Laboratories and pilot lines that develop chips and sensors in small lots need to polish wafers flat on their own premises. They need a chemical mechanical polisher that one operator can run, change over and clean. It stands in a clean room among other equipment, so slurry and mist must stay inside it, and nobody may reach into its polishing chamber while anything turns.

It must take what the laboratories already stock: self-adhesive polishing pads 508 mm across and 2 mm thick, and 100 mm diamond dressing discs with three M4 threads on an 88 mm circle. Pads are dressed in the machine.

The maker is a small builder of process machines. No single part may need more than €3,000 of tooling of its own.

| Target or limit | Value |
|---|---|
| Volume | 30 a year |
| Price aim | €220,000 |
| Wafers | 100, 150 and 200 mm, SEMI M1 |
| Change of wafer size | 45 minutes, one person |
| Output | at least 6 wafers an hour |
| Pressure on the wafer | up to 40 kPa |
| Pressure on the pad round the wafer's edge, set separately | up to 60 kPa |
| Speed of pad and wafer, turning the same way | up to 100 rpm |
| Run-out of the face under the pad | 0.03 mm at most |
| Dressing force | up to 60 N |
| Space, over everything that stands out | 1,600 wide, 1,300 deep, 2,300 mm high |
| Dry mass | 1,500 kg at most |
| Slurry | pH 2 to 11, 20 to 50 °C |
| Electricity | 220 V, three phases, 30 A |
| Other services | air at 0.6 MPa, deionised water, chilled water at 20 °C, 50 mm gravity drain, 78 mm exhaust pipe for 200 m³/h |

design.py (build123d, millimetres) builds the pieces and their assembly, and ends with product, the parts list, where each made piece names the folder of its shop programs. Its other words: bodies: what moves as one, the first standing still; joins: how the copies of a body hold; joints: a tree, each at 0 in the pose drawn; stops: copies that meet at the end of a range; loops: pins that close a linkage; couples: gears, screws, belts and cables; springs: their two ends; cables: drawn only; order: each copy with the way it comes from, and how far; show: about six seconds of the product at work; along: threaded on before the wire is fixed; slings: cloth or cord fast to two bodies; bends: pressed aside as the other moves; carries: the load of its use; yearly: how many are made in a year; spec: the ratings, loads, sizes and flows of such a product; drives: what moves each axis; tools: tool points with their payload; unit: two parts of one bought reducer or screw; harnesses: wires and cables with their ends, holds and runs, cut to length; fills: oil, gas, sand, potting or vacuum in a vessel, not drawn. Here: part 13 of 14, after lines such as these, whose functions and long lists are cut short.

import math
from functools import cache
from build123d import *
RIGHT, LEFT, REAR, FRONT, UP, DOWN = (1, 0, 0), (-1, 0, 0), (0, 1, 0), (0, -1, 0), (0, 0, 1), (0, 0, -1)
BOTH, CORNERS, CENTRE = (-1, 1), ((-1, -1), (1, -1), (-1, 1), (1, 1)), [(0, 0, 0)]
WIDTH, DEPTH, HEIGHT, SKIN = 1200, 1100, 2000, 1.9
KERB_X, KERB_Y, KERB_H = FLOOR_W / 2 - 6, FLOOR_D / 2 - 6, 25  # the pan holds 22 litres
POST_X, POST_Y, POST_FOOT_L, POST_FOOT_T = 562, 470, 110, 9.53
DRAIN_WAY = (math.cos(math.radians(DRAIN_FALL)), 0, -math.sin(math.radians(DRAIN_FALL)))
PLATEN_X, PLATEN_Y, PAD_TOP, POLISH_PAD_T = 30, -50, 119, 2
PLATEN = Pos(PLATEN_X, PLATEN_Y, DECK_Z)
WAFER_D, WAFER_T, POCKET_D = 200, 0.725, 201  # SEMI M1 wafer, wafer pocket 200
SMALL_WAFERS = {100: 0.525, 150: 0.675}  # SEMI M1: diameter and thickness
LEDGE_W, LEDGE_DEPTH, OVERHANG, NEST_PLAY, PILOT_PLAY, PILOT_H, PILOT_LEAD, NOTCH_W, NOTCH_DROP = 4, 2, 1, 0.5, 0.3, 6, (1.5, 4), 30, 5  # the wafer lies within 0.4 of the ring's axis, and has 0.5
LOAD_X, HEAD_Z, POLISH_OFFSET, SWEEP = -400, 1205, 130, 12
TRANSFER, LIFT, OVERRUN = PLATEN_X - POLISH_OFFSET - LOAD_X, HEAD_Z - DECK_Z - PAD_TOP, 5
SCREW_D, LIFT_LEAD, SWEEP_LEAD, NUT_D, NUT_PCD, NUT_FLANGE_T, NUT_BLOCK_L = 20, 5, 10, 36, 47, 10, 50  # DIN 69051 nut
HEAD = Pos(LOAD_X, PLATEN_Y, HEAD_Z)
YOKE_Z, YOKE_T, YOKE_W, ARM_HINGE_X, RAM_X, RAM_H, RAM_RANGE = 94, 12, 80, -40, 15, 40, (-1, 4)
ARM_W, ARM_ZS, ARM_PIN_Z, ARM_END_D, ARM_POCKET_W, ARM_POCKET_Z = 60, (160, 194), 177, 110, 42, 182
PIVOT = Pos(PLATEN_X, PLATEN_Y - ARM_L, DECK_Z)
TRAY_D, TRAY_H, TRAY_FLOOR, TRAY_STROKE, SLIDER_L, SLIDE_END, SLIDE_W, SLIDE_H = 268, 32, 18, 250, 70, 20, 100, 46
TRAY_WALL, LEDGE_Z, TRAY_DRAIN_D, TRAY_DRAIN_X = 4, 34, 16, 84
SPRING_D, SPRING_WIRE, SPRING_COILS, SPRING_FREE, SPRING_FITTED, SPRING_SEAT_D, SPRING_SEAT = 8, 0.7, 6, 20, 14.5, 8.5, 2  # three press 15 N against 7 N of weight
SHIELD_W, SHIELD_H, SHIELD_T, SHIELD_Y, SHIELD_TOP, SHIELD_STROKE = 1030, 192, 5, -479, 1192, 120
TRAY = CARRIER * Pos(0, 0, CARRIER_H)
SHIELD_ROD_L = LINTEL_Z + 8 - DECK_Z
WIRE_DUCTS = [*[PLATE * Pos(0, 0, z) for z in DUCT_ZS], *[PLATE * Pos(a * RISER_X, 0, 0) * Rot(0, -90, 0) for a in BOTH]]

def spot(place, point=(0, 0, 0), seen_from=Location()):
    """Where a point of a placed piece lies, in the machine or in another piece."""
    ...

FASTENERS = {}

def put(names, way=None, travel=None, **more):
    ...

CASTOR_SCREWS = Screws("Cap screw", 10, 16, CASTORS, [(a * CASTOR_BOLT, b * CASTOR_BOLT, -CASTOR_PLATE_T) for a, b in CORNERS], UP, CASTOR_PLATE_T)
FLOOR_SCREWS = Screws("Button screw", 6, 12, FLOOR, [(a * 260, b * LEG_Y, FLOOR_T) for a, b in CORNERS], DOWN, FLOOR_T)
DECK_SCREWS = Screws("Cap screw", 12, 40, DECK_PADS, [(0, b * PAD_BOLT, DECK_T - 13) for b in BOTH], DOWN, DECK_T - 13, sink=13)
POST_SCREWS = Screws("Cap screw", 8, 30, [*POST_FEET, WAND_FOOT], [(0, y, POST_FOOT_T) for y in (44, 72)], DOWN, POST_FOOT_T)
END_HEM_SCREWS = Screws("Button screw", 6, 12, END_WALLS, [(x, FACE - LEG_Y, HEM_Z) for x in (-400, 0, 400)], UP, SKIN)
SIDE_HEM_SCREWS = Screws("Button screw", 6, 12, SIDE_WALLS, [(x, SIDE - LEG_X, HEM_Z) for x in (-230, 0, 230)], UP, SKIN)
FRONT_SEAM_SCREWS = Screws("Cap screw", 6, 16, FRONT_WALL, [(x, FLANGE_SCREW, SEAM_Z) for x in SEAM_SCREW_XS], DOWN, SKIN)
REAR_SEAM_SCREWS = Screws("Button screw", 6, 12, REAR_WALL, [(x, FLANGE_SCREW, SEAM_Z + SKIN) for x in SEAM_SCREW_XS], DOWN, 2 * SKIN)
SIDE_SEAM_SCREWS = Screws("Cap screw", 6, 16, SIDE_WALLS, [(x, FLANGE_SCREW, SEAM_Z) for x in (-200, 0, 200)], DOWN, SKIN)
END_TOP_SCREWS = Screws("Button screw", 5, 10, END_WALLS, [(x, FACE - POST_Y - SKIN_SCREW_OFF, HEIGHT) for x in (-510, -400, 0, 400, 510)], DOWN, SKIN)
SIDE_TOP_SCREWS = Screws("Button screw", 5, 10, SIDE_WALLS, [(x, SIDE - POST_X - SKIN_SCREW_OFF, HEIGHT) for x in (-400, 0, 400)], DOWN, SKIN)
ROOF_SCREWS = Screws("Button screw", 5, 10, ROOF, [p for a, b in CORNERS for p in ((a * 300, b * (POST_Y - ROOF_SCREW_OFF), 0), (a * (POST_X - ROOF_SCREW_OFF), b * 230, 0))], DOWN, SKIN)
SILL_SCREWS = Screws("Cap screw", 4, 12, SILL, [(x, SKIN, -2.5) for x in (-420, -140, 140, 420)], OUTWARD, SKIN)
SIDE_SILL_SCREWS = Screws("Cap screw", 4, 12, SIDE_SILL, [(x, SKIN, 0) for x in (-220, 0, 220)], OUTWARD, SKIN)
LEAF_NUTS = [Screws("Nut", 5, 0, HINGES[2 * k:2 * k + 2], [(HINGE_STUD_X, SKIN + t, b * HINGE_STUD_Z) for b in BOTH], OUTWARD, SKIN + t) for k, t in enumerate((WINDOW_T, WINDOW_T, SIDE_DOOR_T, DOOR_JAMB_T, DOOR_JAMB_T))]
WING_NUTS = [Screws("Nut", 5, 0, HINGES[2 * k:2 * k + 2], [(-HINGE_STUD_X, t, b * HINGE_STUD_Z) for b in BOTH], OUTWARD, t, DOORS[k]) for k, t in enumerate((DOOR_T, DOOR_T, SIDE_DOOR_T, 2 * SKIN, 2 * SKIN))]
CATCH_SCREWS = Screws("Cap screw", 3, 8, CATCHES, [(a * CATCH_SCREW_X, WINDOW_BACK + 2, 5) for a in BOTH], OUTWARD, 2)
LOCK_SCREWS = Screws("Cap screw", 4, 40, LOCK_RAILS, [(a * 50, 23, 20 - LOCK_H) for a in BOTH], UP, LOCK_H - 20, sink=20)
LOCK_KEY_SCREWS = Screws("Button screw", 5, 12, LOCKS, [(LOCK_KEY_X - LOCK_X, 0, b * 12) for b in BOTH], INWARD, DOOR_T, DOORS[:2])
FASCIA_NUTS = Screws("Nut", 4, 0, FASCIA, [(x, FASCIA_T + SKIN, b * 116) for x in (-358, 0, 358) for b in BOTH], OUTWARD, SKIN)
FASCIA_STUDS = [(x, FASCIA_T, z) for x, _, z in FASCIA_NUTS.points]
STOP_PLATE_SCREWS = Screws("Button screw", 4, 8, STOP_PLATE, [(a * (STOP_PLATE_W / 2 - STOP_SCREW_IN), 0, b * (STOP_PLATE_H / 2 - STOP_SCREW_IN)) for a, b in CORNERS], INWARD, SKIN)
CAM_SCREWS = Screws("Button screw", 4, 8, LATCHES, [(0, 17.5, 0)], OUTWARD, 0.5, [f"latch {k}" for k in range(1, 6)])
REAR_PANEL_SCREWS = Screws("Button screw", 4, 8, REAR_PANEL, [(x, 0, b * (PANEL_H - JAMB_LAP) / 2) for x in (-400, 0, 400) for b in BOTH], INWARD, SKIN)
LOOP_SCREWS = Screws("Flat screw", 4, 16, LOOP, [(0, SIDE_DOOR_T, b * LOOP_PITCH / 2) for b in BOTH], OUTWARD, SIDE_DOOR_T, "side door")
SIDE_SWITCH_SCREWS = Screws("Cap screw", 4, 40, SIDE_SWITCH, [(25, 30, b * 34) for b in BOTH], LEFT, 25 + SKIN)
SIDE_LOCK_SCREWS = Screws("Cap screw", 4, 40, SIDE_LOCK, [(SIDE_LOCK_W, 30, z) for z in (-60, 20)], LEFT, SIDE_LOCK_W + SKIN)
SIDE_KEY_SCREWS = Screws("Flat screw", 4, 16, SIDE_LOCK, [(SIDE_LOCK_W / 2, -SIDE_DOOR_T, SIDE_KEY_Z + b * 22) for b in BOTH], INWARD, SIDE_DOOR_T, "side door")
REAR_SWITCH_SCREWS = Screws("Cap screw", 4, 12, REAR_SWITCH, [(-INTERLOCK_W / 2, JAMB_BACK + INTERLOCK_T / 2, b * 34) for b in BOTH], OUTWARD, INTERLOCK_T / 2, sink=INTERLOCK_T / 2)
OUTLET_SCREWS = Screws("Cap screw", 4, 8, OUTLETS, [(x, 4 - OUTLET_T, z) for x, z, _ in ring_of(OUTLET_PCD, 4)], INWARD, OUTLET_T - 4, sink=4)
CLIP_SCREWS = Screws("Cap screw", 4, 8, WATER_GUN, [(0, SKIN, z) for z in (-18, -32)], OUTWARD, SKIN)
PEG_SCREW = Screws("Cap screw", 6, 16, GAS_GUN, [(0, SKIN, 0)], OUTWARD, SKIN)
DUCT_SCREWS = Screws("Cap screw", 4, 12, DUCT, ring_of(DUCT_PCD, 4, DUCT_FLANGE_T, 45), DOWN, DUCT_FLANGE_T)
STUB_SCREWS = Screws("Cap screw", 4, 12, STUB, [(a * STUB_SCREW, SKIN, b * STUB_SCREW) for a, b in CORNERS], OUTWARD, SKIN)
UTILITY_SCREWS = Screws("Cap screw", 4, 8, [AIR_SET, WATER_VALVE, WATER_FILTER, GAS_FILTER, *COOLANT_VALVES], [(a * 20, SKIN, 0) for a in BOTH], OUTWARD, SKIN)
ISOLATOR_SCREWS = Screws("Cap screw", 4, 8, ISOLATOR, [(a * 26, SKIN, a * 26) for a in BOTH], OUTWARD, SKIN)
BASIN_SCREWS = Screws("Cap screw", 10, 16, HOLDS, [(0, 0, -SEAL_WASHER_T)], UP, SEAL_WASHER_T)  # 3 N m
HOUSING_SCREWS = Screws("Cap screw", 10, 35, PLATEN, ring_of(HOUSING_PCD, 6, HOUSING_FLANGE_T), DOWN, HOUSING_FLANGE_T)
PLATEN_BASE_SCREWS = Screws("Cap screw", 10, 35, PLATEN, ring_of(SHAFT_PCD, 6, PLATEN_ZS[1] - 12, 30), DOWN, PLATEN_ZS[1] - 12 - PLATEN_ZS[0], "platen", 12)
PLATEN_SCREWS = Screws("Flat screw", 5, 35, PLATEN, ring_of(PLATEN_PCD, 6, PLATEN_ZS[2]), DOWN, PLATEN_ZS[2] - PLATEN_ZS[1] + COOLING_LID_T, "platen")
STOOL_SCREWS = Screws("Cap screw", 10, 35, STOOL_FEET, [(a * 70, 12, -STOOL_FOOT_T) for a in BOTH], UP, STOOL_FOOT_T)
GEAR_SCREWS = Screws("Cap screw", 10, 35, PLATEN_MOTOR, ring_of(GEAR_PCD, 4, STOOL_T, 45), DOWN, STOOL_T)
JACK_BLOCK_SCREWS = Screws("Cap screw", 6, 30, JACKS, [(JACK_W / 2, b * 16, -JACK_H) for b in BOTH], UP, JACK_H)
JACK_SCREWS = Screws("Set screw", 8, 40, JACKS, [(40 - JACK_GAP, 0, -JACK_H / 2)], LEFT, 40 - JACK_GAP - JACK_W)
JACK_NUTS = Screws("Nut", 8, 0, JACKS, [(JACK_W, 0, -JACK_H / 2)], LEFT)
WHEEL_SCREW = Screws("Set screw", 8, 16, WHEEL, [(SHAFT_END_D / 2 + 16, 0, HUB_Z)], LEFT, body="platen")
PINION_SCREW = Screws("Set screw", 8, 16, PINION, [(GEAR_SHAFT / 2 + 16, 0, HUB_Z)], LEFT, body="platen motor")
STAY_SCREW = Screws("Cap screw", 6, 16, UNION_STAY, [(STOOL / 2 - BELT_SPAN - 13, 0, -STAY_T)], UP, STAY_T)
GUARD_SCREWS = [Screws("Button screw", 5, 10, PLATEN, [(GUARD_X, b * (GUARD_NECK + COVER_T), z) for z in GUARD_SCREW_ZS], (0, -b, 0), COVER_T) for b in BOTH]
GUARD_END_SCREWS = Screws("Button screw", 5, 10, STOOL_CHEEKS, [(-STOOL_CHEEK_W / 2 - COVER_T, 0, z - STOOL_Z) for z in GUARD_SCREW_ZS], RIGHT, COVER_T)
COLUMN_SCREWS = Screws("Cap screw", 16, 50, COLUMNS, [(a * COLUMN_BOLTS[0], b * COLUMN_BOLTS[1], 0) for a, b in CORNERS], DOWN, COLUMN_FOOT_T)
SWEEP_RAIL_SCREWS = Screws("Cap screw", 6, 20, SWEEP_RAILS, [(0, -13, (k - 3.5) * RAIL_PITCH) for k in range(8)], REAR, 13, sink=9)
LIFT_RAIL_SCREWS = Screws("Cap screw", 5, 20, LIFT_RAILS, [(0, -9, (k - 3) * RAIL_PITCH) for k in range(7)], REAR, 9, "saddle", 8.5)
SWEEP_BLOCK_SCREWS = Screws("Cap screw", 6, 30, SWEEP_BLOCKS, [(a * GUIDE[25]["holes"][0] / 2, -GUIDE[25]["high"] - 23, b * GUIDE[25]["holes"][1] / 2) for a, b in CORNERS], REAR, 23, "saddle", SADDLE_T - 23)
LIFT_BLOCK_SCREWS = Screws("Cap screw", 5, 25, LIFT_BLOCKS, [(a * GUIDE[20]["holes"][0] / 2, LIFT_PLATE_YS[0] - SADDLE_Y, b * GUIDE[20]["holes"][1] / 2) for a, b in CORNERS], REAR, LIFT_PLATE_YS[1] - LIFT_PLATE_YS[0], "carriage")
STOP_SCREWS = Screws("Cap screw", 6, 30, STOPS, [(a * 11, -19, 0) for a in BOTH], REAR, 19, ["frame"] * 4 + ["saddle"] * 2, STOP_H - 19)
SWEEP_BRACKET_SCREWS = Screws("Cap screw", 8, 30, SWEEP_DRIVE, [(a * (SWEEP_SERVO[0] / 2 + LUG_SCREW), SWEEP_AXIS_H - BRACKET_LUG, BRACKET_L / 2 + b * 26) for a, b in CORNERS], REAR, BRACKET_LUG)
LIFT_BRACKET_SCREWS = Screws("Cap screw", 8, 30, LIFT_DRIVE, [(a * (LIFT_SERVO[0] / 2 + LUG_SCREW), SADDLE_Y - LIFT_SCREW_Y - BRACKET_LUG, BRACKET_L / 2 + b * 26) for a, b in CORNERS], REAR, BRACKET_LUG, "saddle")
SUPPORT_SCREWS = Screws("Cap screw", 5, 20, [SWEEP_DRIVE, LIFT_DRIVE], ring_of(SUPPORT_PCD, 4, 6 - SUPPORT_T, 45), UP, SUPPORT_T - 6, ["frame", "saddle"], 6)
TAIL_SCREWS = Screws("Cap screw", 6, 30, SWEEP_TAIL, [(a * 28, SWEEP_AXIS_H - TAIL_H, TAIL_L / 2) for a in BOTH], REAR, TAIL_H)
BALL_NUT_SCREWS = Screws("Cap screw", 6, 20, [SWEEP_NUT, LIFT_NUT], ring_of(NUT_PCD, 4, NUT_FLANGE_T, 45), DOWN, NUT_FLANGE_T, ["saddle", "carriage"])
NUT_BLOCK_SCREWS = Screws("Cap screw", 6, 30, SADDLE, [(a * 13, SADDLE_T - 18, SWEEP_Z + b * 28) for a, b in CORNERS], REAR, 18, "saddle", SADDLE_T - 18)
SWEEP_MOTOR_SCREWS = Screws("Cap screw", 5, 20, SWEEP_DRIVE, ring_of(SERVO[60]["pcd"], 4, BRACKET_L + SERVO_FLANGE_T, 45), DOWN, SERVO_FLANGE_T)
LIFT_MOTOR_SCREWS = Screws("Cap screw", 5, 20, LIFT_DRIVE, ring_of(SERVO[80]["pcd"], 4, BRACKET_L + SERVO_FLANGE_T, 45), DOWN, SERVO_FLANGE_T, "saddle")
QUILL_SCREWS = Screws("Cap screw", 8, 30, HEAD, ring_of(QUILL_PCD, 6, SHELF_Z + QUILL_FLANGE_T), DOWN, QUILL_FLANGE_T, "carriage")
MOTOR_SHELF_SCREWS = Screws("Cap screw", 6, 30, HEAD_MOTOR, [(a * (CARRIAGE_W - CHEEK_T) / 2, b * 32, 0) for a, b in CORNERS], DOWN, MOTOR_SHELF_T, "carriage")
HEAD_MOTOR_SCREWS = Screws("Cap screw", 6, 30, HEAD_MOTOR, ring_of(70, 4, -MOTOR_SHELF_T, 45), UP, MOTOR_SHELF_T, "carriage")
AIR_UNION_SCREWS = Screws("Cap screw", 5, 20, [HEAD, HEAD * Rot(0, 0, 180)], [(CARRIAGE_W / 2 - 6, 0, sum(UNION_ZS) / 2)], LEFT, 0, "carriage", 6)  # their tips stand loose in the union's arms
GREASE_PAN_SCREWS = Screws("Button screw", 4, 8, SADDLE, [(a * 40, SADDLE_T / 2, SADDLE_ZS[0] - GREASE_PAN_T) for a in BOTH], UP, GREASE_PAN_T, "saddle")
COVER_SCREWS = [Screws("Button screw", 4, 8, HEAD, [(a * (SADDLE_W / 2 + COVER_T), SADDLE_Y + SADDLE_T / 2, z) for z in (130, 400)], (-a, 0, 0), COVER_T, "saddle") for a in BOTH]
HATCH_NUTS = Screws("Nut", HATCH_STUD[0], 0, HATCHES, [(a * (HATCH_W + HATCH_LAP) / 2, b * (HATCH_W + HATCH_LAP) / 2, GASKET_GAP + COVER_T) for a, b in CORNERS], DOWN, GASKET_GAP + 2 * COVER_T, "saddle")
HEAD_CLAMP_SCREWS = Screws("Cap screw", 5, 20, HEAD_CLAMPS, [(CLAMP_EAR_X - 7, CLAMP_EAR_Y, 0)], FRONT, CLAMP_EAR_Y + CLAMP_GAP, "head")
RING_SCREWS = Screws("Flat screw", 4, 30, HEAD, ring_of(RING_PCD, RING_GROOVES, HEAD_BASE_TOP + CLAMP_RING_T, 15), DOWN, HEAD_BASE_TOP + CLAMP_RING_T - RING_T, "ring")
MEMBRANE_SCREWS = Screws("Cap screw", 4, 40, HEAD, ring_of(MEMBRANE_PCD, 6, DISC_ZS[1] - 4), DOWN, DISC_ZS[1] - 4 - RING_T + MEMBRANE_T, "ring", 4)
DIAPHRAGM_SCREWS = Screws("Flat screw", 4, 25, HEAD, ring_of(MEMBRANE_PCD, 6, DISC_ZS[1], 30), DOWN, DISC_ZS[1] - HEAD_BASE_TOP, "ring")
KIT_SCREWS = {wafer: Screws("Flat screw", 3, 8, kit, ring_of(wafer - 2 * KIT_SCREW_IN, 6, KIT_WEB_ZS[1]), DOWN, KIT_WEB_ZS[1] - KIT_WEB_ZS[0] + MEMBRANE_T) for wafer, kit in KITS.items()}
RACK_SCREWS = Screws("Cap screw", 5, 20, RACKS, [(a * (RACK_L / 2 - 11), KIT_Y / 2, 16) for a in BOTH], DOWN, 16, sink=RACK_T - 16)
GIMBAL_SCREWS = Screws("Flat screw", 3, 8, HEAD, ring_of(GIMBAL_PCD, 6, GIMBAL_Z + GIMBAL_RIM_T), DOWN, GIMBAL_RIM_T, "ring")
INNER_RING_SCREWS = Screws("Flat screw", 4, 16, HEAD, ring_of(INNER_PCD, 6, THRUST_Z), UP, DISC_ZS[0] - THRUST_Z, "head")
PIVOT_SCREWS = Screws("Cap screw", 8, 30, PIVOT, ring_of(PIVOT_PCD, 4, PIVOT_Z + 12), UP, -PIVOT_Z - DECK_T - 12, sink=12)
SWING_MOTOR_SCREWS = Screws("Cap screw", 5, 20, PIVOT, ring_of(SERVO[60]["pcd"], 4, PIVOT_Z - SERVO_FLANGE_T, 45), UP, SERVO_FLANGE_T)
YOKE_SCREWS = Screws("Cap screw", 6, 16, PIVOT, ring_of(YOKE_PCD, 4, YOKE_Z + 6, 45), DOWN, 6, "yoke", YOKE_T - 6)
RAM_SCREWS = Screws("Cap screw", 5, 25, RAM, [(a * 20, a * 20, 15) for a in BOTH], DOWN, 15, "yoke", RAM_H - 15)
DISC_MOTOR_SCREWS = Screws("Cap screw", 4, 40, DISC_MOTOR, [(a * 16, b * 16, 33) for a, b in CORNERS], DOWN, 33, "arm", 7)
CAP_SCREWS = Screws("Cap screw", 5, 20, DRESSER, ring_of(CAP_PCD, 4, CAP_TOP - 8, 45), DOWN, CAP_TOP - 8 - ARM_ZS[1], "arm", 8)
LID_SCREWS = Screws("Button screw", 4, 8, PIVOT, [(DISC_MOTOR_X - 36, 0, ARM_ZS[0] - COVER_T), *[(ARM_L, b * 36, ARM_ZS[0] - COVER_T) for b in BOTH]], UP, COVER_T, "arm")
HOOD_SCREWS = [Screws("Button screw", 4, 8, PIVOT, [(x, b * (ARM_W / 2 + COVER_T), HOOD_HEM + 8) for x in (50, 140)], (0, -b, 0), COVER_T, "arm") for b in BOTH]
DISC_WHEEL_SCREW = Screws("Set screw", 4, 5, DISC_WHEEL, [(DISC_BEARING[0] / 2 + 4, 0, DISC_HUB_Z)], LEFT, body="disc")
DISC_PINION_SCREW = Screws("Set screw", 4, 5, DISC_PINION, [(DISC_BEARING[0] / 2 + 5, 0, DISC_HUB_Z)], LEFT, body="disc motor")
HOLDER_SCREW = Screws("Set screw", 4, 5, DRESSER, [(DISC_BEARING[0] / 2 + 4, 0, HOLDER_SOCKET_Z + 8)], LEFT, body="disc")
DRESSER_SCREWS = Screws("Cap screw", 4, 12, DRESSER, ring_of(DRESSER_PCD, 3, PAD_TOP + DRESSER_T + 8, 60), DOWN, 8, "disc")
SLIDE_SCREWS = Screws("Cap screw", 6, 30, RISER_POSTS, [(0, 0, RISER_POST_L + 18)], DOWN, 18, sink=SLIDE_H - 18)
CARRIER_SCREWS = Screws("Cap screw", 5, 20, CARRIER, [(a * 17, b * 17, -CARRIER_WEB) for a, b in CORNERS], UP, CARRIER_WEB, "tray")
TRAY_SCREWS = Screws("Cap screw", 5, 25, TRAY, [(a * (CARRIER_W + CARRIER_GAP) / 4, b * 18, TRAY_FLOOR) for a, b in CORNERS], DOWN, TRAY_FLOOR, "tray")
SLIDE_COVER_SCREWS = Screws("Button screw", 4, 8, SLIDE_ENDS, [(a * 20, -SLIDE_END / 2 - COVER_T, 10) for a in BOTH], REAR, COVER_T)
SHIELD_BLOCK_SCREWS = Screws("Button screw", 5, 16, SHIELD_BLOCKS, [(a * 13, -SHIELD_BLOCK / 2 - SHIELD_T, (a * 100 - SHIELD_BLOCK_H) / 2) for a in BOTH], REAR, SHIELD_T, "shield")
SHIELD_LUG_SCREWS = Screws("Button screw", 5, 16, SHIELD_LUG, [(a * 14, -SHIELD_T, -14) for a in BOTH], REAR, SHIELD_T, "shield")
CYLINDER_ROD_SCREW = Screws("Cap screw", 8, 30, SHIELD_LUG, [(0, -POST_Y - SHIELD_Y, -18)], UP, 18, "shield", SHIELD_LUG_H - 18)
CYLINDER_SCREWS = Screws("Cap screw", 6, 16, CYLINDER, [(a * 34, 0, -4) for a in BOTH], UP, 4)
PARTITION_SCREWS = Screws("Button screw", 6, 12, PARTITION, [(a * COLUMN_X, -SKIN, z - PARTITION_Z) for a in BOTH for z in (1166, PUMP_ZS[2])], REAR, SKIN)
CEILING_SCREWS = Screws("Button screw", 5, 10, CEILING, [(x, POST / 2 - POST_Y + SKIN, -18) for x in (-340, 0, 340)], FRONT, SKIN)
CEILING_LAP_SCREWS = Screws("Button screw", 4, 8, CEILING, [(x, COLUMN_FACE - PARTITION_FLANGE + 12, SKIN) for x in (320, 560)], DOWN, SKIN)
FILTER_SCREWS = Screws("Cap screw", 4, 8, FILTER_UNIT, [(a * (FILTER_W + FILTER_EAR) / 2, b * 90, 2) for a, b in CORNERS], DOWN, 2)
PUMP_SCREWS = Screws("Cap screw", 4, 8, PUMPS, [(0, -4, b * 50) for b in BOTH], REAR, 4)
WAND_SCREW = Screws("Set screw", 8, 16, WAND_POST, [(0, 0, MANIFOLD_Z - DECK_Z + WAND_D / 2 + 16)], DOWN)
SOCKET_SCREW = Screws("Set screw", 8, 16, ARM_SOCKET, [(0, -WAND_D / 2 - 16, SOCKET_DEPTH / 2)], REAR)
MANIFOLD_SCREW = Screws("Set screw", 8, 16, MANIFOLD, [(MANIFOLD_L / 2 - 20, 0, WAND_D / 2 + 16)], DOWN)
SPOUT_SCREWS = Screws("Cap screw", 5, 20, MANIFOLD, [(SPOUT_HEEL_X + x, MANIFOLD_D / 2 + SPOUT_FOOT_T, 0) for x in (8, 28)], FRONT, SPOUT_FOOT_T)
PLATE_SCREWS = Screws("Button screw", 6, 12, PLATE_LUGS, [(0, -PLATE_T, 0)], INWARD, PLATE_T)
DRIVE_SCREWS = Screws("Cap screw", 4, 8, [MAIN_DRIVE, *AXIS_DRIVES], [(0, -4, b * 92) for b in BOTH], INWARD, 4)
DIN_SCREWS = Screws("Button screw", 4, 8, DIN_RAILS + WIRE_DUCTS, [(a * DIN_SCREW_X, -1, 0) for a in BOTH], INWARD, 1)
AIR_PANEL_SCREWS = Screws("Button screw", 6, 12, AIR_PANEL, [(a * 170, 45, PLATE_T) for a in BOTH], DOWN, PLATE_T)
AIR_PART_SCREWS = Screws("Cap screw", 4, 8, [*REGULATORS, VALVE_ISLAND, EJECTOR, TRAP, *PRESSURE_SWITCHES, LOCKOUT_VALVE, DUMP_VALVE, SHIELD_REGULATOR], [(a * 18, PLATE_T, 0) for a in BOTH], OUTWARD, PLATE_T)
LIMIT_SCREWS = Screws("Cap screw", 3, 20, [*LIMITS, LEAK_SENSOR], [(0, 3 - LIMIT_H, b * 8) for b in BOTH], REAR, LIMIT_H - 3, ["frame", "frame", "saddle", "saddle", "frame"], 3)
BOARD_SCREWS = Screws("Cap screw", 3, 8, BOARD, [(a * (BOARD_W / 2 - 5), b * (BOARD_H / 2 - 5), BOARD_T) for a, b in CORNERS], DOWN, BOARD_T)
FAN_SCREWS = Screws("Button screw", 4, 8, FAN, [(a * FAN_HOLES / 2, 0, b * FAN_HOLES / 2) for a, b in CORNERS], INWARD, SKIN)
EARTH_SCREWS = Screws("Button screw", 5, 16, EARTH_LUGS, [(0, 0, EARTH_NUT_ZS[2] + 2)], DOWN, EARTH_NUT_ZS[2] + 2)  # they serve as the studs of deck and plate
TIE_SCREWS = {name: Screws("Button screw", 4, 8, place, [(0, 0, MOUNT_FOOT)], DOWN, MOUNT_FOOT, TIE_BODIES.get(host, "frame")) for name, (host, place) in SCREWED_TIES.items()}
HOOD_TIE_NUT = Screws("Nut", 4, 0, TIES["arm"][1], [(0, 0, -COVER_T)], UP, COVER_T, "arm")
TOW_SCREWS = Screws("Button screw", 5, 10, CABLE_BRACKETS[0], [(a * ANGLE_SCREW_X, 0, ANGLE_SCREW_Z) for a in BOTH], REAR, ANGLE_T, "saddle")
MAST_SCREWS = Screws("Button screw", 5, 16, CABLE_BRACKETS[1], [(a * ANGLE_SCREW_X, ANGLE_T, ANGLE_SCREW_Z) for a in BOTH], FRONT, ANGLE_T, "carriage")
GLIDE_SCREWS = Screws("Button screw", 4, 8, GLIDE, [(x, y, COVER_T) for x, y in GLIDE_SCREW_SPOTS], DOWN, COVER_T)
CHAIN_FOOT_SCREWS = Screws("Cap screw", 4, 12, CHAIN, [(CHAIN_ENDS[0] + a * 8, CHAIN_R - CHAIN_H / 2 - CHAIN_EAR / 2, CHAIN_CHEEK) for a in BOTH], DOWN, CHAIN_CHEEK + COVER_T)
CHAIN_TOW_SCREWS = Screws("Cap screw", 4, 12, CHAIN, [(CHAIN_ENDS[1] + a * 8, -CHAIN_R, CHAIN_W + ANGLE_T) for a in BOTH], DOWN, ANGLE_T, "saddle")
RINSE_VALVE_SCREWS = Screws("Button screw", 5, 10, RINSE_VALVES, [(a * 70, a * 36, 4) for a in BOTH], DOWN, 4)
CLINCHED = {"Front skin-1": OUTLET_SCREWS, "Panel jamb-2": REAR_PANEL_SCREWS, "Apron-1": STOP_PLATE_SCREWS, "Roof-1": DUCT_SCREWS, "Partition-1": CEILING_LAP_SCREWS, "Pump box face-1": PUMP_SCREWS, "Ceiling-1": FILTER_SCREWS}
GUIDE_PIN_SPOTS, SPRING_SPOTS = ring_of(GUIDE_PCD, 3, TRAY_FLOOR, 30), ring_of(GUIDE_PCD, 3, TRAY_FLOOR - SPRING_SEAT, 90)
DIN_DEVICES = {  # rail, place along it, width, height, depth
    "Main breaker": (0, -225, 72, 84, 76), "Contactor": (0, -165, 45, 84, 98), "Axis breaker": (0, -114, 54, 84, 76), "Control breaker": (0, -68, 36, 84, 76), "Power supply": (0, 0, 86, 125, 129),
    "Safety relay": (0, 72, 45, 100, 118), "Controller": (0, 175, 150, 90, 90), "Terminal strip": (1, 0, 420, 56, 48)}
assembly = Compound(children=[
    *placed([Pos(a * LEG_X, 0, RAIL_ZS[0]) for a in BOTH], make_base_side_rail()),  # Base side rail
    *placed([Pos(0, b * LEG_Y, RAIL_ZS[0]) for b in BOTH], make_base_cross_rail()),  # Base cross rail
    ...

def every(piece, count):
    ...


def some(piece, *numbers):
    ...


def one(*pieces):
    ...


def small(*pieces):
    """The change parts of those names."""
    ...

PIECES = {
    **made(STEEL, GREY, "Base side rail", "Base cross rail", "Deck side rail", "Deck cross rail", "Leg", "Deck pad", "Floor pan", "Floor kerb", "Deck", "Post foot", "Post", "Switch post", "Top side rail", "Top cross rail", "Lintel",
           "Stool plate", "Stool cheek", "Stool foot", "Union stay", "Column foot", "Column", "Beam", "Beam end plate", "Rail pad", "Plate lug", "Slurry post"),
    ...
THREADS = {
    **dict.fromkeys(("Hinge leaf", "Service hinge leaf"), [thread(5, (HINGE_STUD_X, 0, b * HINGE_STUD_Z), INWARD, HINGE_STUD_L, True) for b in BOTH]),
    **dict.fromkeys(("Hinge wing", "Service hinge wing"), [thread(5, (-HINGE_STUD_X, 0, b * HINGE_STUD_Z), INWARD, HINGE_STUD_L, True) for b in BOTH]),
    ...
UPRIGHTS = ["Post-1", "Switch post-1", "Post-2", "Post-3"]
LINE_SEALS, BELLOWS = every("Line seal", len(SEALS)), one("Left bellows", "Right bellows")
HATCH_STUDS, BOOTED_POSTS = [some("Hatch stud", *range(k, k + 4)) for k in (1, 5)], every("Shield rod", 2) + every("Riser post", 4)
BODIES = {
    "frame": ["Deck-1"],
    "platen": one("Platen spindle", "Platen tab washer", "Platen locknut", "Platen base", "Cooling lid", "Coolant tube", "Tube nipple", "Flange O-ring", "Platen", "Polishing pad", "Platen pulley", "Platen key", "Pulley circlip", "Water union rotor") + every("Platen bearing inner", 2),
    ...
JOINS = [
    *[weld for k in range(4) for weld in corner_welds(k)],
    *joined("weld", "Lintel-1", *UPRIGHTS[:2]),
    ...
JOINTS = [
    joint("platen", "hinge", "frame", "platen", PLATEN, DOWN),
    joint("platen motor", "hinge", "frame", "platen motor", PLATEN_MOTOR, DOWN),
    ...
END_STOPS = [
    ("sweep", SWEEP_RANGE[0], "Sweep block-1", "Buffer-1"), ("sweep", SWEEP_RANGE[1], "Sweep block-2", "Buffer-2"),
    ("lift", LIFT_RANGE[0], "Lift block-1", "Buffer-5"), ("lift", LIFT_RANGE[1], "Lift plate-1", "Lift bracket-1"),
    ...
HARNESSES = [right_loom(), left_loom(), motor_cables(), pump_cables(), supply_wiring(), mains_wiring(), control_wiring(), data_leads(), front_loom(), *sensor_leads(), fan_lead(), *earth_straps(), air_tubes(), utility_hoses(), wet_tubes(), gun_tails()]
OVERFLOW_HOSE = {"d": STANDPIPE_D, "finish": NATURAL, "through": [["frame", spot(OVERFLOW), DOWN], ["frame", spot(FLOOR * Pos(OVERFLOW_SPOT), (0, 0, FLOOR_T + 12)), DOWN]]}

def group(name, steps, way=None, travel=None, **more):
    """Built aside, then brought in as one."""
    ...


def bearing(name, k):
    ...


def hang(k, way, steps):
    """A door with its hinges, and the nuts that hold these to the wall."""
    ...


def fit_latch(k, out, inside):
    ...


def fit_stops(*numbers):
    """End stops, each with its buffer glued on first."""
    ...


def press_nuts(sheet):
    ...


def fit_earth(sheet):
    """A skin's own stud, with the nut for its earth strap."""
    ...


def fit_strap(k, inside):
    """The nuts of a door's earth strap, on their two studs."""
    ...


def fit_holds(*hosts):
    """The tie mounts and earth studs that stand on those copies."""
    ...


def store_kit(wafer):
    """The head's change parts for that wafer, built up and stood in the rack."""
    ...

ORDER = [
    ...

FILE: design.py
    put("Arm pin-1", REAR, 90), put("Rod pin-1", REAR, 70), *group("arm hood", [put("Arm hood-1"), *fit_holds("Arm hood-1"), put(HOOD_TIE_NUT.names[0], path=[[0, -15, 0], [0, 0, -60]])], UP, 70), *HOOD_SCREWS[0].fit(), *HOOD_SCREWS[1].fit(),
    # tray and shield
    put(every("Shield rod", 2), UP, 200), put(some("Post boot", 1, 2), UP, SHIELD_ROD_L), put(some("Post boot", 3, 4, 5, 6), UP, 50),
    put("Post washer-1", UP, 10), put("Rinse post-1", UP, 200), put("Push-in union-1", path=[[0, 0, -110], [-600, 0, 0]]), put("Water fitting-4", UP, 15),
    *group("tray slide", [put(one("Tray slide", "Tray slider")), put("Tray carrier-1", DOWN, 90), *CARRIER_SCREWS.fit()], UP, 80), *SLIDE_SCREWS.fit(), put("Slide cover-1", UP, 100), *SLIDE_COVER_SCREWS.fit(),
    *group("tray", [put("Wafer tray-1"), put("Water fitting-3", REAR, 15), put(every("Guide spring", 3), UP, 25), put("Guide ring-1", UP, 30), put(every("Guide pin", 3), UP, 40)], UP, 40), *TRAY_SCREWS.fit(),
    *group("shield", [put("Splash shield-1"), put(one("Shield guide", "Shield fork", "Shield lug"), REAR, 20), *SHIELD_BLOCK_SCREWS.fit(), *SHIELD_LUG_SCREWS.fit()], UP, 630),
    # bridge and partition
    *group("bridge", [put("Beam-1"), put("Beam end plate-1", LEFT, 30), put("Beam end plate-2", RIGHT, 30), put(every("Rail pad", 2), FRONT, 30), put(every("Column", 2), DOWN, 30), put(every("Column foot", 2), DOWN, 30), put(every("Plate lug", 4), REAR, 120),
                      *fit_holds("Beam-1", *every("Column", 2)), put("Chain glide-1", UP, 15), *GLIDE_SCREWS.fit()], REAR, 400),
    *COLUMN_SCREWS.fit(), put(every("Column dowel", 4), path=[[0, 0, 70], [0, 400, 0]]), put(every("Cable sleeve", 2), UP, 50),
    *group("partition", [put("Partition-1"), press_nuts("Partition-1"), put(one("Rear flashing", "Pump box step"), FRONT, 30), put("Pump box side-1", FRONT, 120),
                         *group("pump box face", [put("Pump box face-1"), press_nuts("Pump box face-1")], FRONT, 30)], RIGHT, 1250), *PARTITION_SCREWS.singly(via=[("y", 80)]),
    put([LINE_SEALS[3], *every("Partition seal", 2)], REAR, 15), put("Corner seal-1", LEFT, 15), put("Corner seal-2", RIGHT, 15), put(LINE_SEALS[5], LEFT, 15), put(LINE_SEALS[6], DOWN, 15), put(every("Slurry pump", 3), FRONT, 100), *PUMP_SCREWS.fit(),
    *group("slurry post", [put("Post foot-5"), put("Slurry post-1", UP, 30)], REAR, 100), put("Arm socket-1", FRONT, 52), *POST_SCREWS.fit(4), *WAND_SCREW.fit(), put("Slurry arm-1", FRONT, 35), *SOCKET_SCREW.fit(), put("Slurry manifold-1", LEFT, 40), *MANIFOLD_SCREW.fit(), put("Rinse nozzle-1", LEFT, 20),
    put(one("Slurry spout", "Water fitting"), REAR, 15), *SPOUT_SCREWS.fit(), put(every("Slurry fitting", 3) + ["Water fitting-5"], RIGHT, 15), put("Water fitting-6", LEFT, 15), put("Fan nozzle-1", DOWN, 15),
    *group("upper frame", [put(every("Post foot", 4)), put(UPRIGHTS, UP, 30), put("Lintel-1", FRONT, 60), put(every("Top side rail", 2), UP, 30), put(every("Top cross rail", 2), UP, 60),
                           put("Ceiling bearer-1", REAR, 20), put("Left baffle-1", RIGHT, 80), put("Right baffle-1", LEFT, 80)], UP, 1100),
    *POST_SCREWS.fit(0, 1, 2, 3), *fit_holds(*UPRIGHTS, *one("Left baffle", "Right baffle")), put(one("Shield cylinder case", "Shield cylinder rod"), FRONT, 80), *CYLINDER_SCREWS.singly(via=[("y", 100 - POST_Y), ("x", -WIDTH)]), *CYLINDER_ROD_SCREW.singly(via=[("y", 60 - POST_Y)]),
    put(one("Side door switch", "Side door lock"), RIGHT, 50), *SIDE_SWITCH_SCREWS.fit(), *SIDE_LOCK_SCREWS.fit(), put("Lintel seal-1", FRONT, 20),
    # sweep and lift
    put(every("Sweep rail", 2), FRONT, 40), *SWEEP_RAIL_SCREWS.fit(), put(every("Sweep block", 4), RIGHT, 510), *fit_stops(1, 2, 3, 4),
    *group("sweep drive", [put("Sweep bracket-1"), put(one("Screw support", "Support sleeve"), LEFT, 40), *SUPPORT_SCREWS.fit(0), put(one("Sweep screw", "Sweep nut"), LEFT, 80), put("Sweep coupling-1", RIGHT, 70),
                           put(one("Sweep motor case", "Sweep motor shaft"), RIGHT, 50), *SWEEP_MOTOR_SCREWS.fit(), put("Nut block-1", LEFT, 170), *BALL_NUT_SCREWS.fit(0), put("Tail support-1", LEFT, 30)], FRONT, 100),
    *SWEEP_BRACKET_SCREWS.fit(), *TAIL_SCREWS.fit(), put(every("Limit sensor", 2), FRONT, 20), *LIMIT_SCREWS.fit(0, 1), put("Saddle-1", FRONT, 50), *SWEEP_BLOCK_SCREWS.fit(), *NUT_BLOCK_SCREWS.fit(),
    put(some("Limit sensor", 3, 4), FRONT, 20), *LIMIT_SCREWS.fit(2, 3), *fit_holds("Saddle-1"),
    put(one("Energy chain", "Chain anchor"), UP, 100), *CHAIN_FOOT_SCREWS.fit(),
    put(every("Lift rail", 2), FRONT, 40), *LIFT_RAIL_SCREWS.fit(), put(every("Lift block", 4), UP, 245), *fit_stops(5, 6),
    *group("carriage", [put("Lift plate-1"), put("Spindle shelf-1", FRONT, 30), put("Left cheek-1", LEFT, 30), put("Right cheek-1", RIGHT, 30)], FRONT, 50), *LIFT_BLOCK_SCREWS.fit(),
    # head spindle and head
    *group("head spindle", [put("Quill-1"), put(bearing("Head bearing", 1), DOWN, 40), put("Head seal-1", DOWN, 20), put("Head spindle-1", DOWN, 350), put(bearing("Head bearing", 2), UP, 140),
                            put("Head tab washer-1", UP, 120), put("Head locknut-1", UP, 120), put(every("Drive pin", 2), DOWN, 20)], UP, 430),
    *QUILL_SCREWS.fit(), put(one("Air union rotor", "Air union case"), UP, 160), *AIR_UNION_SCREWS.fit(), put("Head coupling-1", UP, 80),
    put(one("Lift screw", "Lift nut"), UP, 220), *BALL_NUT_SCREWS.fit(1),
    *group("lift bracket", [put("Lift bracket-1"), put(["Screw support-2", "Support sleeve-2"], DOWN, 40), *SUPPORT_SCREWS.fit(1)], UP, 220), *LIFT_BRACKET_SCREWS.fit(),
    put("Cable bracket-1", UP, 40), *TOW_SCREWS.fit(), *CHAIN_TOW_SCREWS.fit(),
    put("Lift coupling-1", UP, 70), put(one("Lift motor case", "Lift motor shaft"), UP, 50), *LIFT_MOTOR_SCREWS.fit(),
    *group("head motor", [put("Motor shelf-1"), put(one("Head motor case", "Head motor shaft"), UP, 60), *HEAD_MOTOR_SCREWS.fit()], UP, 300), *MOTOR_SHELF_SCREWS.fit(),
    put("Cable bracket-2", FRONT, 90), *MAST_SCREWS.fit(), *fit_holds("Cable bracket-2", "Motor shelf-1"),
    put("Grease pan-1", DOWN, 30), *GREASE_PAN_SCREWS.fit(),
    *group("head", [put("Head base-1"), put("Gimbal O-ring-1", UP, 15), put("Gimbal-1", UP, 20), *GIMBAL_SCREWS.fit(), put("Rod O-ring-1", UP, 40), put("Boss O-ring-1", DOWN, 15),
                    *group("head housing", [put("Head housing-1"), put("Rod bush-2", DOWN, 55), put("Rod bush-1", DOWN, 30), put(every("Torque pin", 3), DOWN, 20), put("Rolling diaphragm-1", DOWN, 20), put("Inner clamp ring-1", DOWN, 20), *INNER_RING_SCREWS.fit()], UP, 60),
                    put("Outer clamp ring-1", UP, 80), *DIAPHRAGM_SCREWS.fit(), put("Head umbrella-1", UP, 60),
                    *group("membrane", [put("Membrane plate-1"), put("Membrane-1", DOWN, 30)], DOWN, 30), *MEMBRANE_SCREWS.fit(),
                    put("Ring backbone-1", DOWN, 30), put("Retaining ring-1", DOWN, 20), *RING_SCREWS.fit(), put(every("Passage O-ring", 2), UP, 10)], DOWN, 20),
    put("Head clamp-1", LEFT, 80), put("Head clamp-2", RIGHT, 80), *HEAD_CLAMP_SCREWS.fit(), put("Wafer-1", DOWN, 10),
    *group("head cover", [put("Head cover-1"), *[step for k, a in enumerate(BOTH) for step in group(f"cover side {k + 1}", [put(f"Head cover side-{k + 1}"), put(HATCH_STUDS[k], (-a, 0, 0), 15)], (a, 0, 0), 20)]], FRONT, 280),
    *COVER_SCREWS[0].fit(), *COVER_SCREWS[1].fit(), *[put(f"{piece}-{k}", (a, 0, 0), 15) for k, a in enumerate(BOTH, 1) for piece in ("Hatch gasket", "Grease hatch")], *HATCH_NUTS.fit(),
    *group("ceiling", [put("Ceiling-1"), press_nuts("Ceiling-1")], RIGHT, 1200), *CEILING_SCREWS.fit(), *CEILING_LAP_SCREWS.fit(), put(LINE_SEALS[4], UP, 20), *fit_holds("Ceiling-1"),
    put(BELLOWS, FRONT, 330), put(one("Filter unit", "Right ceiling seal"), UP, 30), *FILTER_SCREWS.fit(), *group("wafer sensor", [put("Wafer sensor-1"), put("Sensor nut-1", UP, 40)], UP, 40), put("Sensor nut-2", DOWN, 30),
    # electrics and air
    *group("electrical plate", [put("Electrical plate-1"), put(every("Standoff", 4), FRONT, 15), put("Interface board-1", REAR, 20), *BOARD_SCREWS.fit(), put("Earth nut-2", REAR, 10), *EARTH_SCREWS.fit(1),
                                put(every("DIN rail", 2) + every("Wire duct", len(WIRE_DUCTS)) + every("Axis drive", 4) + ["Platen drive-1"], REAR, 30), *DIN_SCREWS.fit(), *DRIVE_SCREWS.fit(),
                                put(one(*DIN_DEVICES) + every("Motor driver", 4), REAR, 30)], REAR, 200), *PLATE_SCREWS.fit(), put("Earth nut-1", UP, 10), *EARTH_SCREWS.fit(0),
    *group("air panel", [put("Air panel-1"), put(every("Pressure regulator", 3) + every("Pressure switch", 2) + one("Valve island", "Vacuum ejector", "Water trap", "Lockout valve", "Dump valve", "Shield regulator"), FRONT, 30), *AIR_PART_SCREWS.fit(), *fit_holds("Air panel-1")], path=[[0, 0, KERB_H + 5], [0, -300, 0]]), *AIR_PANEL_SCREWS.singly(via=[("z", 280), ("x", -WIDTH)]),
    put("Drip tray-1", path=[[0, 0, KERB_H + 5], [500, 0, 0]]), put(every("Slurry bottle", 3), UP, 80),
    put(every("Change rack", 2), UP, 30), *RACK_SCREWS.fit(), *[step for wafer in SMALL_WAFERS for step in store_kit(wafer)], put(one(*small("Tray insert", "Guide insert")), UP, 30),
    # skins and doors
    *group("left skin", [put("Left skin-1"), *fit_earth("Left skin"), put("Gun clip-1", LEFT, 20), *CLIP_SCREWS.fit()], LEFT, 80),
    *group("right skin", [put("Right skin-1"), *fit_earth("Right skin"), put("Slurry door jamb-1", LEFT, 20), put("Earth stud-4", LEFT, 15), put(every("Door magnet", 2), LEFT, 10),
                          put(one("Gun peg", "Air set", "Water valve", "Water filter", "Gas filter") + every("Coolant valve", 2), RIGHT, 30), *PEG_SCREW.fit(), *UTILITY_SCREWS.fit(),
                          *hang(3, RIGHT, [put("Slurry door-1"), put(every("Slurry door rib", 2) + ["Earth stud-3"], LEFT, 20)]), *fit_strap(1, LEFT)], RIGHT, 80),
    *SIDE_HEM_SCREWS.fit(), *SIDE_SEAM_SCREWS.fit(), put("Drain elbow-1", DOWN, 40), put("Drain pipe-1", DRAIN_WAY, 220),
    *group("front skin", [put("Front skin-1"), press_nuts("Front skin-1"), *fit_earth("Front skin"), put("Panel jamb-1", REAR, 20), put("Earth stud-2", REAR, 15), put(one("Water outlet", "Gas outlet"), FRONT, 30), *OUTLET_SCREWS.fit(), put(one("Water elbow", "Gas elbow"), FRONT, 20), put(every("Outlet fitting", 2), REAR, 15),
                          *group("access panel", [put("Access panel-1"), put(every("Panel rib", 2) + ["Earth stud-1"], REAR, 20)], FRONT, 30), *fit_strap(0, REAR),
                          put(every("Panel pull", 2), FRONT, 30), *[step for k in range(1, 5) for step in fit_latch(k, FRONT, REAR)]], FRONT, 180),
    *group("rear skin", [put("Rear skin-1"), *fit_earth("Rear skin"), put("Panel jamb-2", FRONT, 20), press_nuts("Panel jamb-2")], REAR, 180), *END_HEM_SCREWS.fit(), *FRONT_SEAM_SCREWS.fit(),
    *group("rear panel", [put("Rear panel-1"), *fit_earth("Rear panel")], REAR, 30), *REAR_PANEL_SCREWS.fit(),
    *group("front", [put("Window frame-1"), put(one("Left pillar", "Right pillar", "Brow", "Apron"), FRONT, 30), put(every("Lock rail", 2) + every("Hinge stiffener", 2) + ["Front flashing-1"], REAR, 20),
                     put(["Sill-1"] + every("Door seal", 2), FRONT, 20), *SILL_SCREWS.fit(),
                     *group("fascia", [put("Fascia-1"), put(every("Fascia stud", 6), REAR, 15), put(one("Screen case", "Screen glass"), FRONT, 50),
                                       put(one("Green button", "Red button", "Buzzer", "Data socket") + every("White button", 3) + every("Yellow button", 2), FRONT, 50), put(every("Ring nut", 9), REAR, 50), *fit_holds("Screen case-1")], FRONT, 60),
                     *FASCIA_NUTS.fit(), *fit_earth("Brow"), press_nuts("Apron-1"), put("Stop plate-1", FRONT, 20), *STOP_PLATE_SCREWS.fit(), put("Stop guard-1", FRONT, 20), put("Emergency stop button-1", FRONT, 60), put("Ring nut-10", REAR, 50),
                     put(every("Magnet catch", 4) + every("Door lock", 2), REAR, 50), *CATCH_SCREWS.fit(), *LOCK_SCREWS.fit(),
                     *[step for k, door in enumerate(one("Left door", "Right door")) for step in hang(k, FRONT, [
                         put(door), put(f"Door pull-{k + 1}", FRONT, 30), put(f"Strike clip-{k + 1}", DOWN, 20), put(f"Strike clip-{k + 3}", UP, 20), put(f"Lock key-{k + 1}", REAR, 20), *LOCK_KEY_SCREWS.fit(k)])]], path=[[0, 0, 8], [0, -100, 0]]),

    *group("rear hood", [put("Rear hood-1"), *fit_earth("Rear hood"), put("Rear door jamb-1", FRONT, 20), put("Earth stud-6", FRONT, 15), put(one("Isolator", "Mains gland"), REAR, 70), *ISOLATOR_SCREWS.fit(), put(one("Gland nut", "Fan"), FRONT, 20), *FAN_SCREWS.fit(), *fit_holds("Rear hood-1"),
                         *hang(4, REAR, [put("Rear door-1"), put(every("Rear door rib", 2) + ["Earth stud-5"], FRONT, 20), put("Rear door magnet-1", FRONT, 20)]),
                         *fit_strap(2, FRONT), *fit_latch(5, REAR, FRONT), put("Rear door switch-1", FRONT, 20), *REAR_SWITCH_SCREWS.fit()], REAR, 100),
    *END_TOP_SCREWS.fit(), *REAR_SEAM_SCREWS.fit(), *group("left hood", [put("Left hood-1"), *fit_earth("Left hood"), put("Left liner-1", RIGHT, 20), put("Left ceiling seal-1", RIGHT, 20)], path=[[0, 0, 6.5], [-100, 0, 0]]),
    *group("right hood", [put("Right hood-1"), *fit_earth("Right hood"), put("Right liner-1", LEFT, 20), put(["Side sill-1"] + every("Hinge packer", 2), RIGHT, 20), *SIDE_SILL_SCREWS.fit(),
                          *group("exhaust stub", [put("Stub flange-1"), put("Exhaust stub-1", RIGHT, 20)], RIGHT, 20), *STUB_SCREWS.fit(),
                          *hang(2, RIGHT, [put("Side door-1"), put("Loop handle-1", RIGHT, 20), *LOOP_SCREWS.fit(), put(one("Side door magnet", "Side lock key", "Drip lip"), LEFT, 10), *SIDE_KEY_SCREWS.fit()])], path=[[0, 0, 8], [100, 0, 0]]),
    *SIDE_TOP_SCREWS.fit(), *group("roof", [put("Roof-1"), press_nuts("Roof-1"), *fit_earth("Roof")], UP, 30), *ROOF_SCREWS.fit(), *group("exhaust duct", [put("Exhaust duct-1"), put("Duct flange-1", UP, 100)], UP, 400), *DUCT_SCREWS.fit(),
    put(one("Water hose", "Gas hose"), DOWN, 25), put("Water gun-1", LEFT, 30), {"put": ["Gas gun-1"], "path": [[0, 0, 4], [30, 0, 0]]},
]

PICK_UP = spot(TRAY, (0, 0, LEDGE_Z))[2] - HEAD_Z

product = {
    "name": "Chemical mechanical polisher for 100, 150 and 200 mm wafers",
    "yearly": 30,
    "pieces": {name: {**piece, **({"threads": THREADS[name]} if name in THREADS else {})} for name, piece in PIECES.items()},
    "bodies": {body: copies + [name for fitted in FASTENERS.values() for name, owner, _ in fitted if owner == body] for body, copies in BODIES.items()},
    "joins": JOINS,
    "joints": JOINTS,
    "stops": [{"joint": name, "at": at, "between": [a, b]} for name, at, a, b in END_STOPS],
    "loops": [{"between": ["arm", "ram"], "type": "slot", "at": list(spot(PIVOT, (RAM_X, 0, ARM_PIN_Z))), "axis": list(REAR), "along": list(RIGHT)}],
    "bends": [["Door seal-1", "Left door-1"], ["Door seal-2", "Right door-1"], ["Right ceiling seal-1", "Side door-1"], ["Rolling diaphragm-1", "Head base-1"], ["Rolling diaphragm-1", "Outer clamp ring-1"]],
    "slings": [[bellows, "frame", "saddle"] for bellows in BELLOWS],
    "springs": [{"copy": f"Guide spring-{k}", "from": ["tray", list(spot(TRAY, p))], "to": ["guide ring", list(spot(TRAY * Pos(p), (0, 0, SPRING_FITTED)))]} for k, p in enumerate(SPRING_SPOTS, 1)],
    "couples": [
        {"follows": "platen motor", "drive": "platen", "between": ["Motor pulley-1", "Platen pulley-1"], "belt": "Platen belt-1"},
        {"follows": "disc motor", "drive": "disc", "between": ["Disc pulley-2", "Disc pulley-1"], "belt": "Disc belt-1"},
        {"follows": "sweep screw", "drive": "sweep", "ratio": 360 / SWEEP_LEAD, "between": ["Sweep screw-1", "Sweep nut-1"], "unit": True},
        {"follows": "lift screw", "drive": "lift", "ratio": 360 / LIFT_LEAD, "between": ["Lift screw-1", "Lift nut-1"], "unit": True},
    ],
    "drives": [  # cylinders at 0.5 MPa, and at 0.7 for the peak
        {"joint": "platen", "by": one("Platen motor case", "Platen motor shaft"), "rated": 215, "peak": 430, "speed": 720, "brake": False},
        {"joint": "head", "by": one("Head motor case", "Head motor shaft"), "rated": 55, "peak": 80, "speed": 720, "brake": False},
        {"joint": "sweep", "by": one("Sweep motor case", "Sweep motor shaft"), "rated": 700, "peak": 2100, "speed": 200, "brake": False},
        {"joint": "lift", "by": one("Lift motor case", "Lift motor shaft"), "rated": 2700, "peak": 6000, "speed": 100, "brake": True},
        {"joint": "conditioner swing", "by": one("Swing motor case", "Swing motor shaft"), "rated": 24, "peak": 54, "speed": 60, "brake": False},
        {"joint": "conditioner lift", "by": one("Load cylinder case", "Load cylinder rod"), "rated": 525, "peak": 735, "speed": 10, "brake": False},
        {"joint": "disc", "by": one("Disc motor case", "Disc motor shaft"), "rated": 4, "peak": 6, "speed": 480, "brake": False},
        {"joint": "tray", "by": one("Tray slide", "Tray slider"), "rated": 150, "peak": 210, "speed": 150, "brake": False},
        {"joint": "shield", "by": one("Shield cylinder case", "Shield cylinder rod"), "rated": 270, "peak": 380, "speed": 100, "brake": False},
    ],
    "tools": [
        {"on": "Membrane-1", "at": list(spot(HEAD, (0, 0, WAFER_T))), "payload_kg": 0.1},
        {"on": "Wafer tray-1", "at": list(spot(TRAY, (0, 0, LEDGE_Z))), "payload_kg": 0.1},
        {"on": "Polishing pad-1", "at": list(spot(PLATEN, (-POLISH_OFFSET, 0, PAD_TOP))), "payload_kg": 268},
    ],
    "carries": [{"on": ["Polishing pad-1"], "newtons": 2630}],
    "fills": [{"in": bottle, "of": "water", "litres": 2} for bottle in every("Slurry bottle", 3)],
    # Supplies: 220 V, three phases, 30 A (16 A drawn), by gland and isolator to the 32 A earth-leakage breaker, all 6 mm2; from there the contactor feeds the platen's drive (3 kW, 6 mm2)
    #   and, by a 10 A breaker, the four axis drives (2 kW, 1.5 mm2); a 6 A breaker feeds the 24 V 20 A supply, which feeds all else (12 A) through the ten fuses of FUSES.
    # Platen motor: its own drive, by power and encoder cables through the deck's right hole. Swing motor: axis drive 1, the same way. Sweep motor: axis drive 2, over the beam.
    # Lift motor with its brake: axis drive 3, by the energy chain. Head motor: axis drive 4, by the chain and the lift loop. Lift limits: the board, by the chain.
    # Disc motor: its brushless driver, left hole, standpipe and swing loop. Pumps: a stepper driver each, under the plate and through the partition's seal. Fan, which blows inward: the board.
    # Valve island, dump valve, regulators, the switches for air supply and wafer vacuum, and the cylinders' reed switches: terminal strip, left hole and standpipes.
    # Rinse valves, leak sensor and level switch: terminal strip, right hole. Valves, locks and these sensors go on to the board, and by its ribbon to the controller.
    # Screen, buttons, buzzer, wafer sensor, filter unit and sweep limits: terminal strip and controller, over the beam. Data socket: the screen's USB port.
    # Stop button, three locks and two door switches: in series in both channels of the safety relay, which drops the contactor, the four 24 V drivers and the dump valve.
    # Earth: terminal strip to drives, supply, plate, deck, bridge and both frames; a strap of its own from a frame to each skin, and from its jamb to each steel door and panel.
    # Air at 0.5 MPa: air set, lockout valve, dump valve, valve island, then regulators and cylinders; wafer (through the trap) and ring lines by chain and lift loop to the union.
    #   The ejector's section of the island is fed from ahead of the dump valve, so that the head keeps its wafer after a stop.
    #   The shield's down line feeds its regulator and, by the regulator's through inlet, the pilot of the check valve, which needs the full pressure to open.
    # Water: valve, filter, rinse valves, then the tray's jets, cup, both pad nozzles and gun. Overflow: by its hose to the floor pan. Slurry: bottles, pumps, spout. Coolant: two valves, union, platen.
    "harnesses": [harness.written() for harness in HARNESSES],
    "cables": [OVERFLOW_HOSE],
    "order": ORDER,

    "show": [
        {"move": {"left door": 100, "right door": 100, "tray": TRAY_STROKE}, "seconds": 1},
        {"move": {"left door": 0, "right door": 0, "tray": 0}, "seconds": 1},
        {"move": {"lift": PICK_UP + LEDGE_DEPTH}, "seconds": 0.5},
        {"move": {"lift": PICK_UP, "guide ring": -LEDGE_DEPTH}, "seconds": 0.2},
        {"move": {"lift": PICK_UP + LEDGE_DEPTH, "guide ring": 0}, "seconds": 0.2},
        {"move": {"lift": 0, "conditioner lift": RAM_RANGE[1]}, "seconds": 0.5},
        {"move": {"sweep": TRANSFER, "conditioner swing": 58, "shield": SHIELD_STROKE}, "seconds": 1},
        {"move": {"lift": -LIFT, "conditioner lift": 0}, "seconds": 1},
        {"move": {"platen": 360, "head": 360, "disc": 300, "sweep": TRANSFER + SWEEP, "conditioner swing": 76}, "seconds": 1, "steady": True},
        {"move": {"platen": 720, "head": 720, "disc": 600, "sweep": TRANSFER - SWEEP, "conditioner swing": 58}, "seconds": 1, "steady": True},
    ],
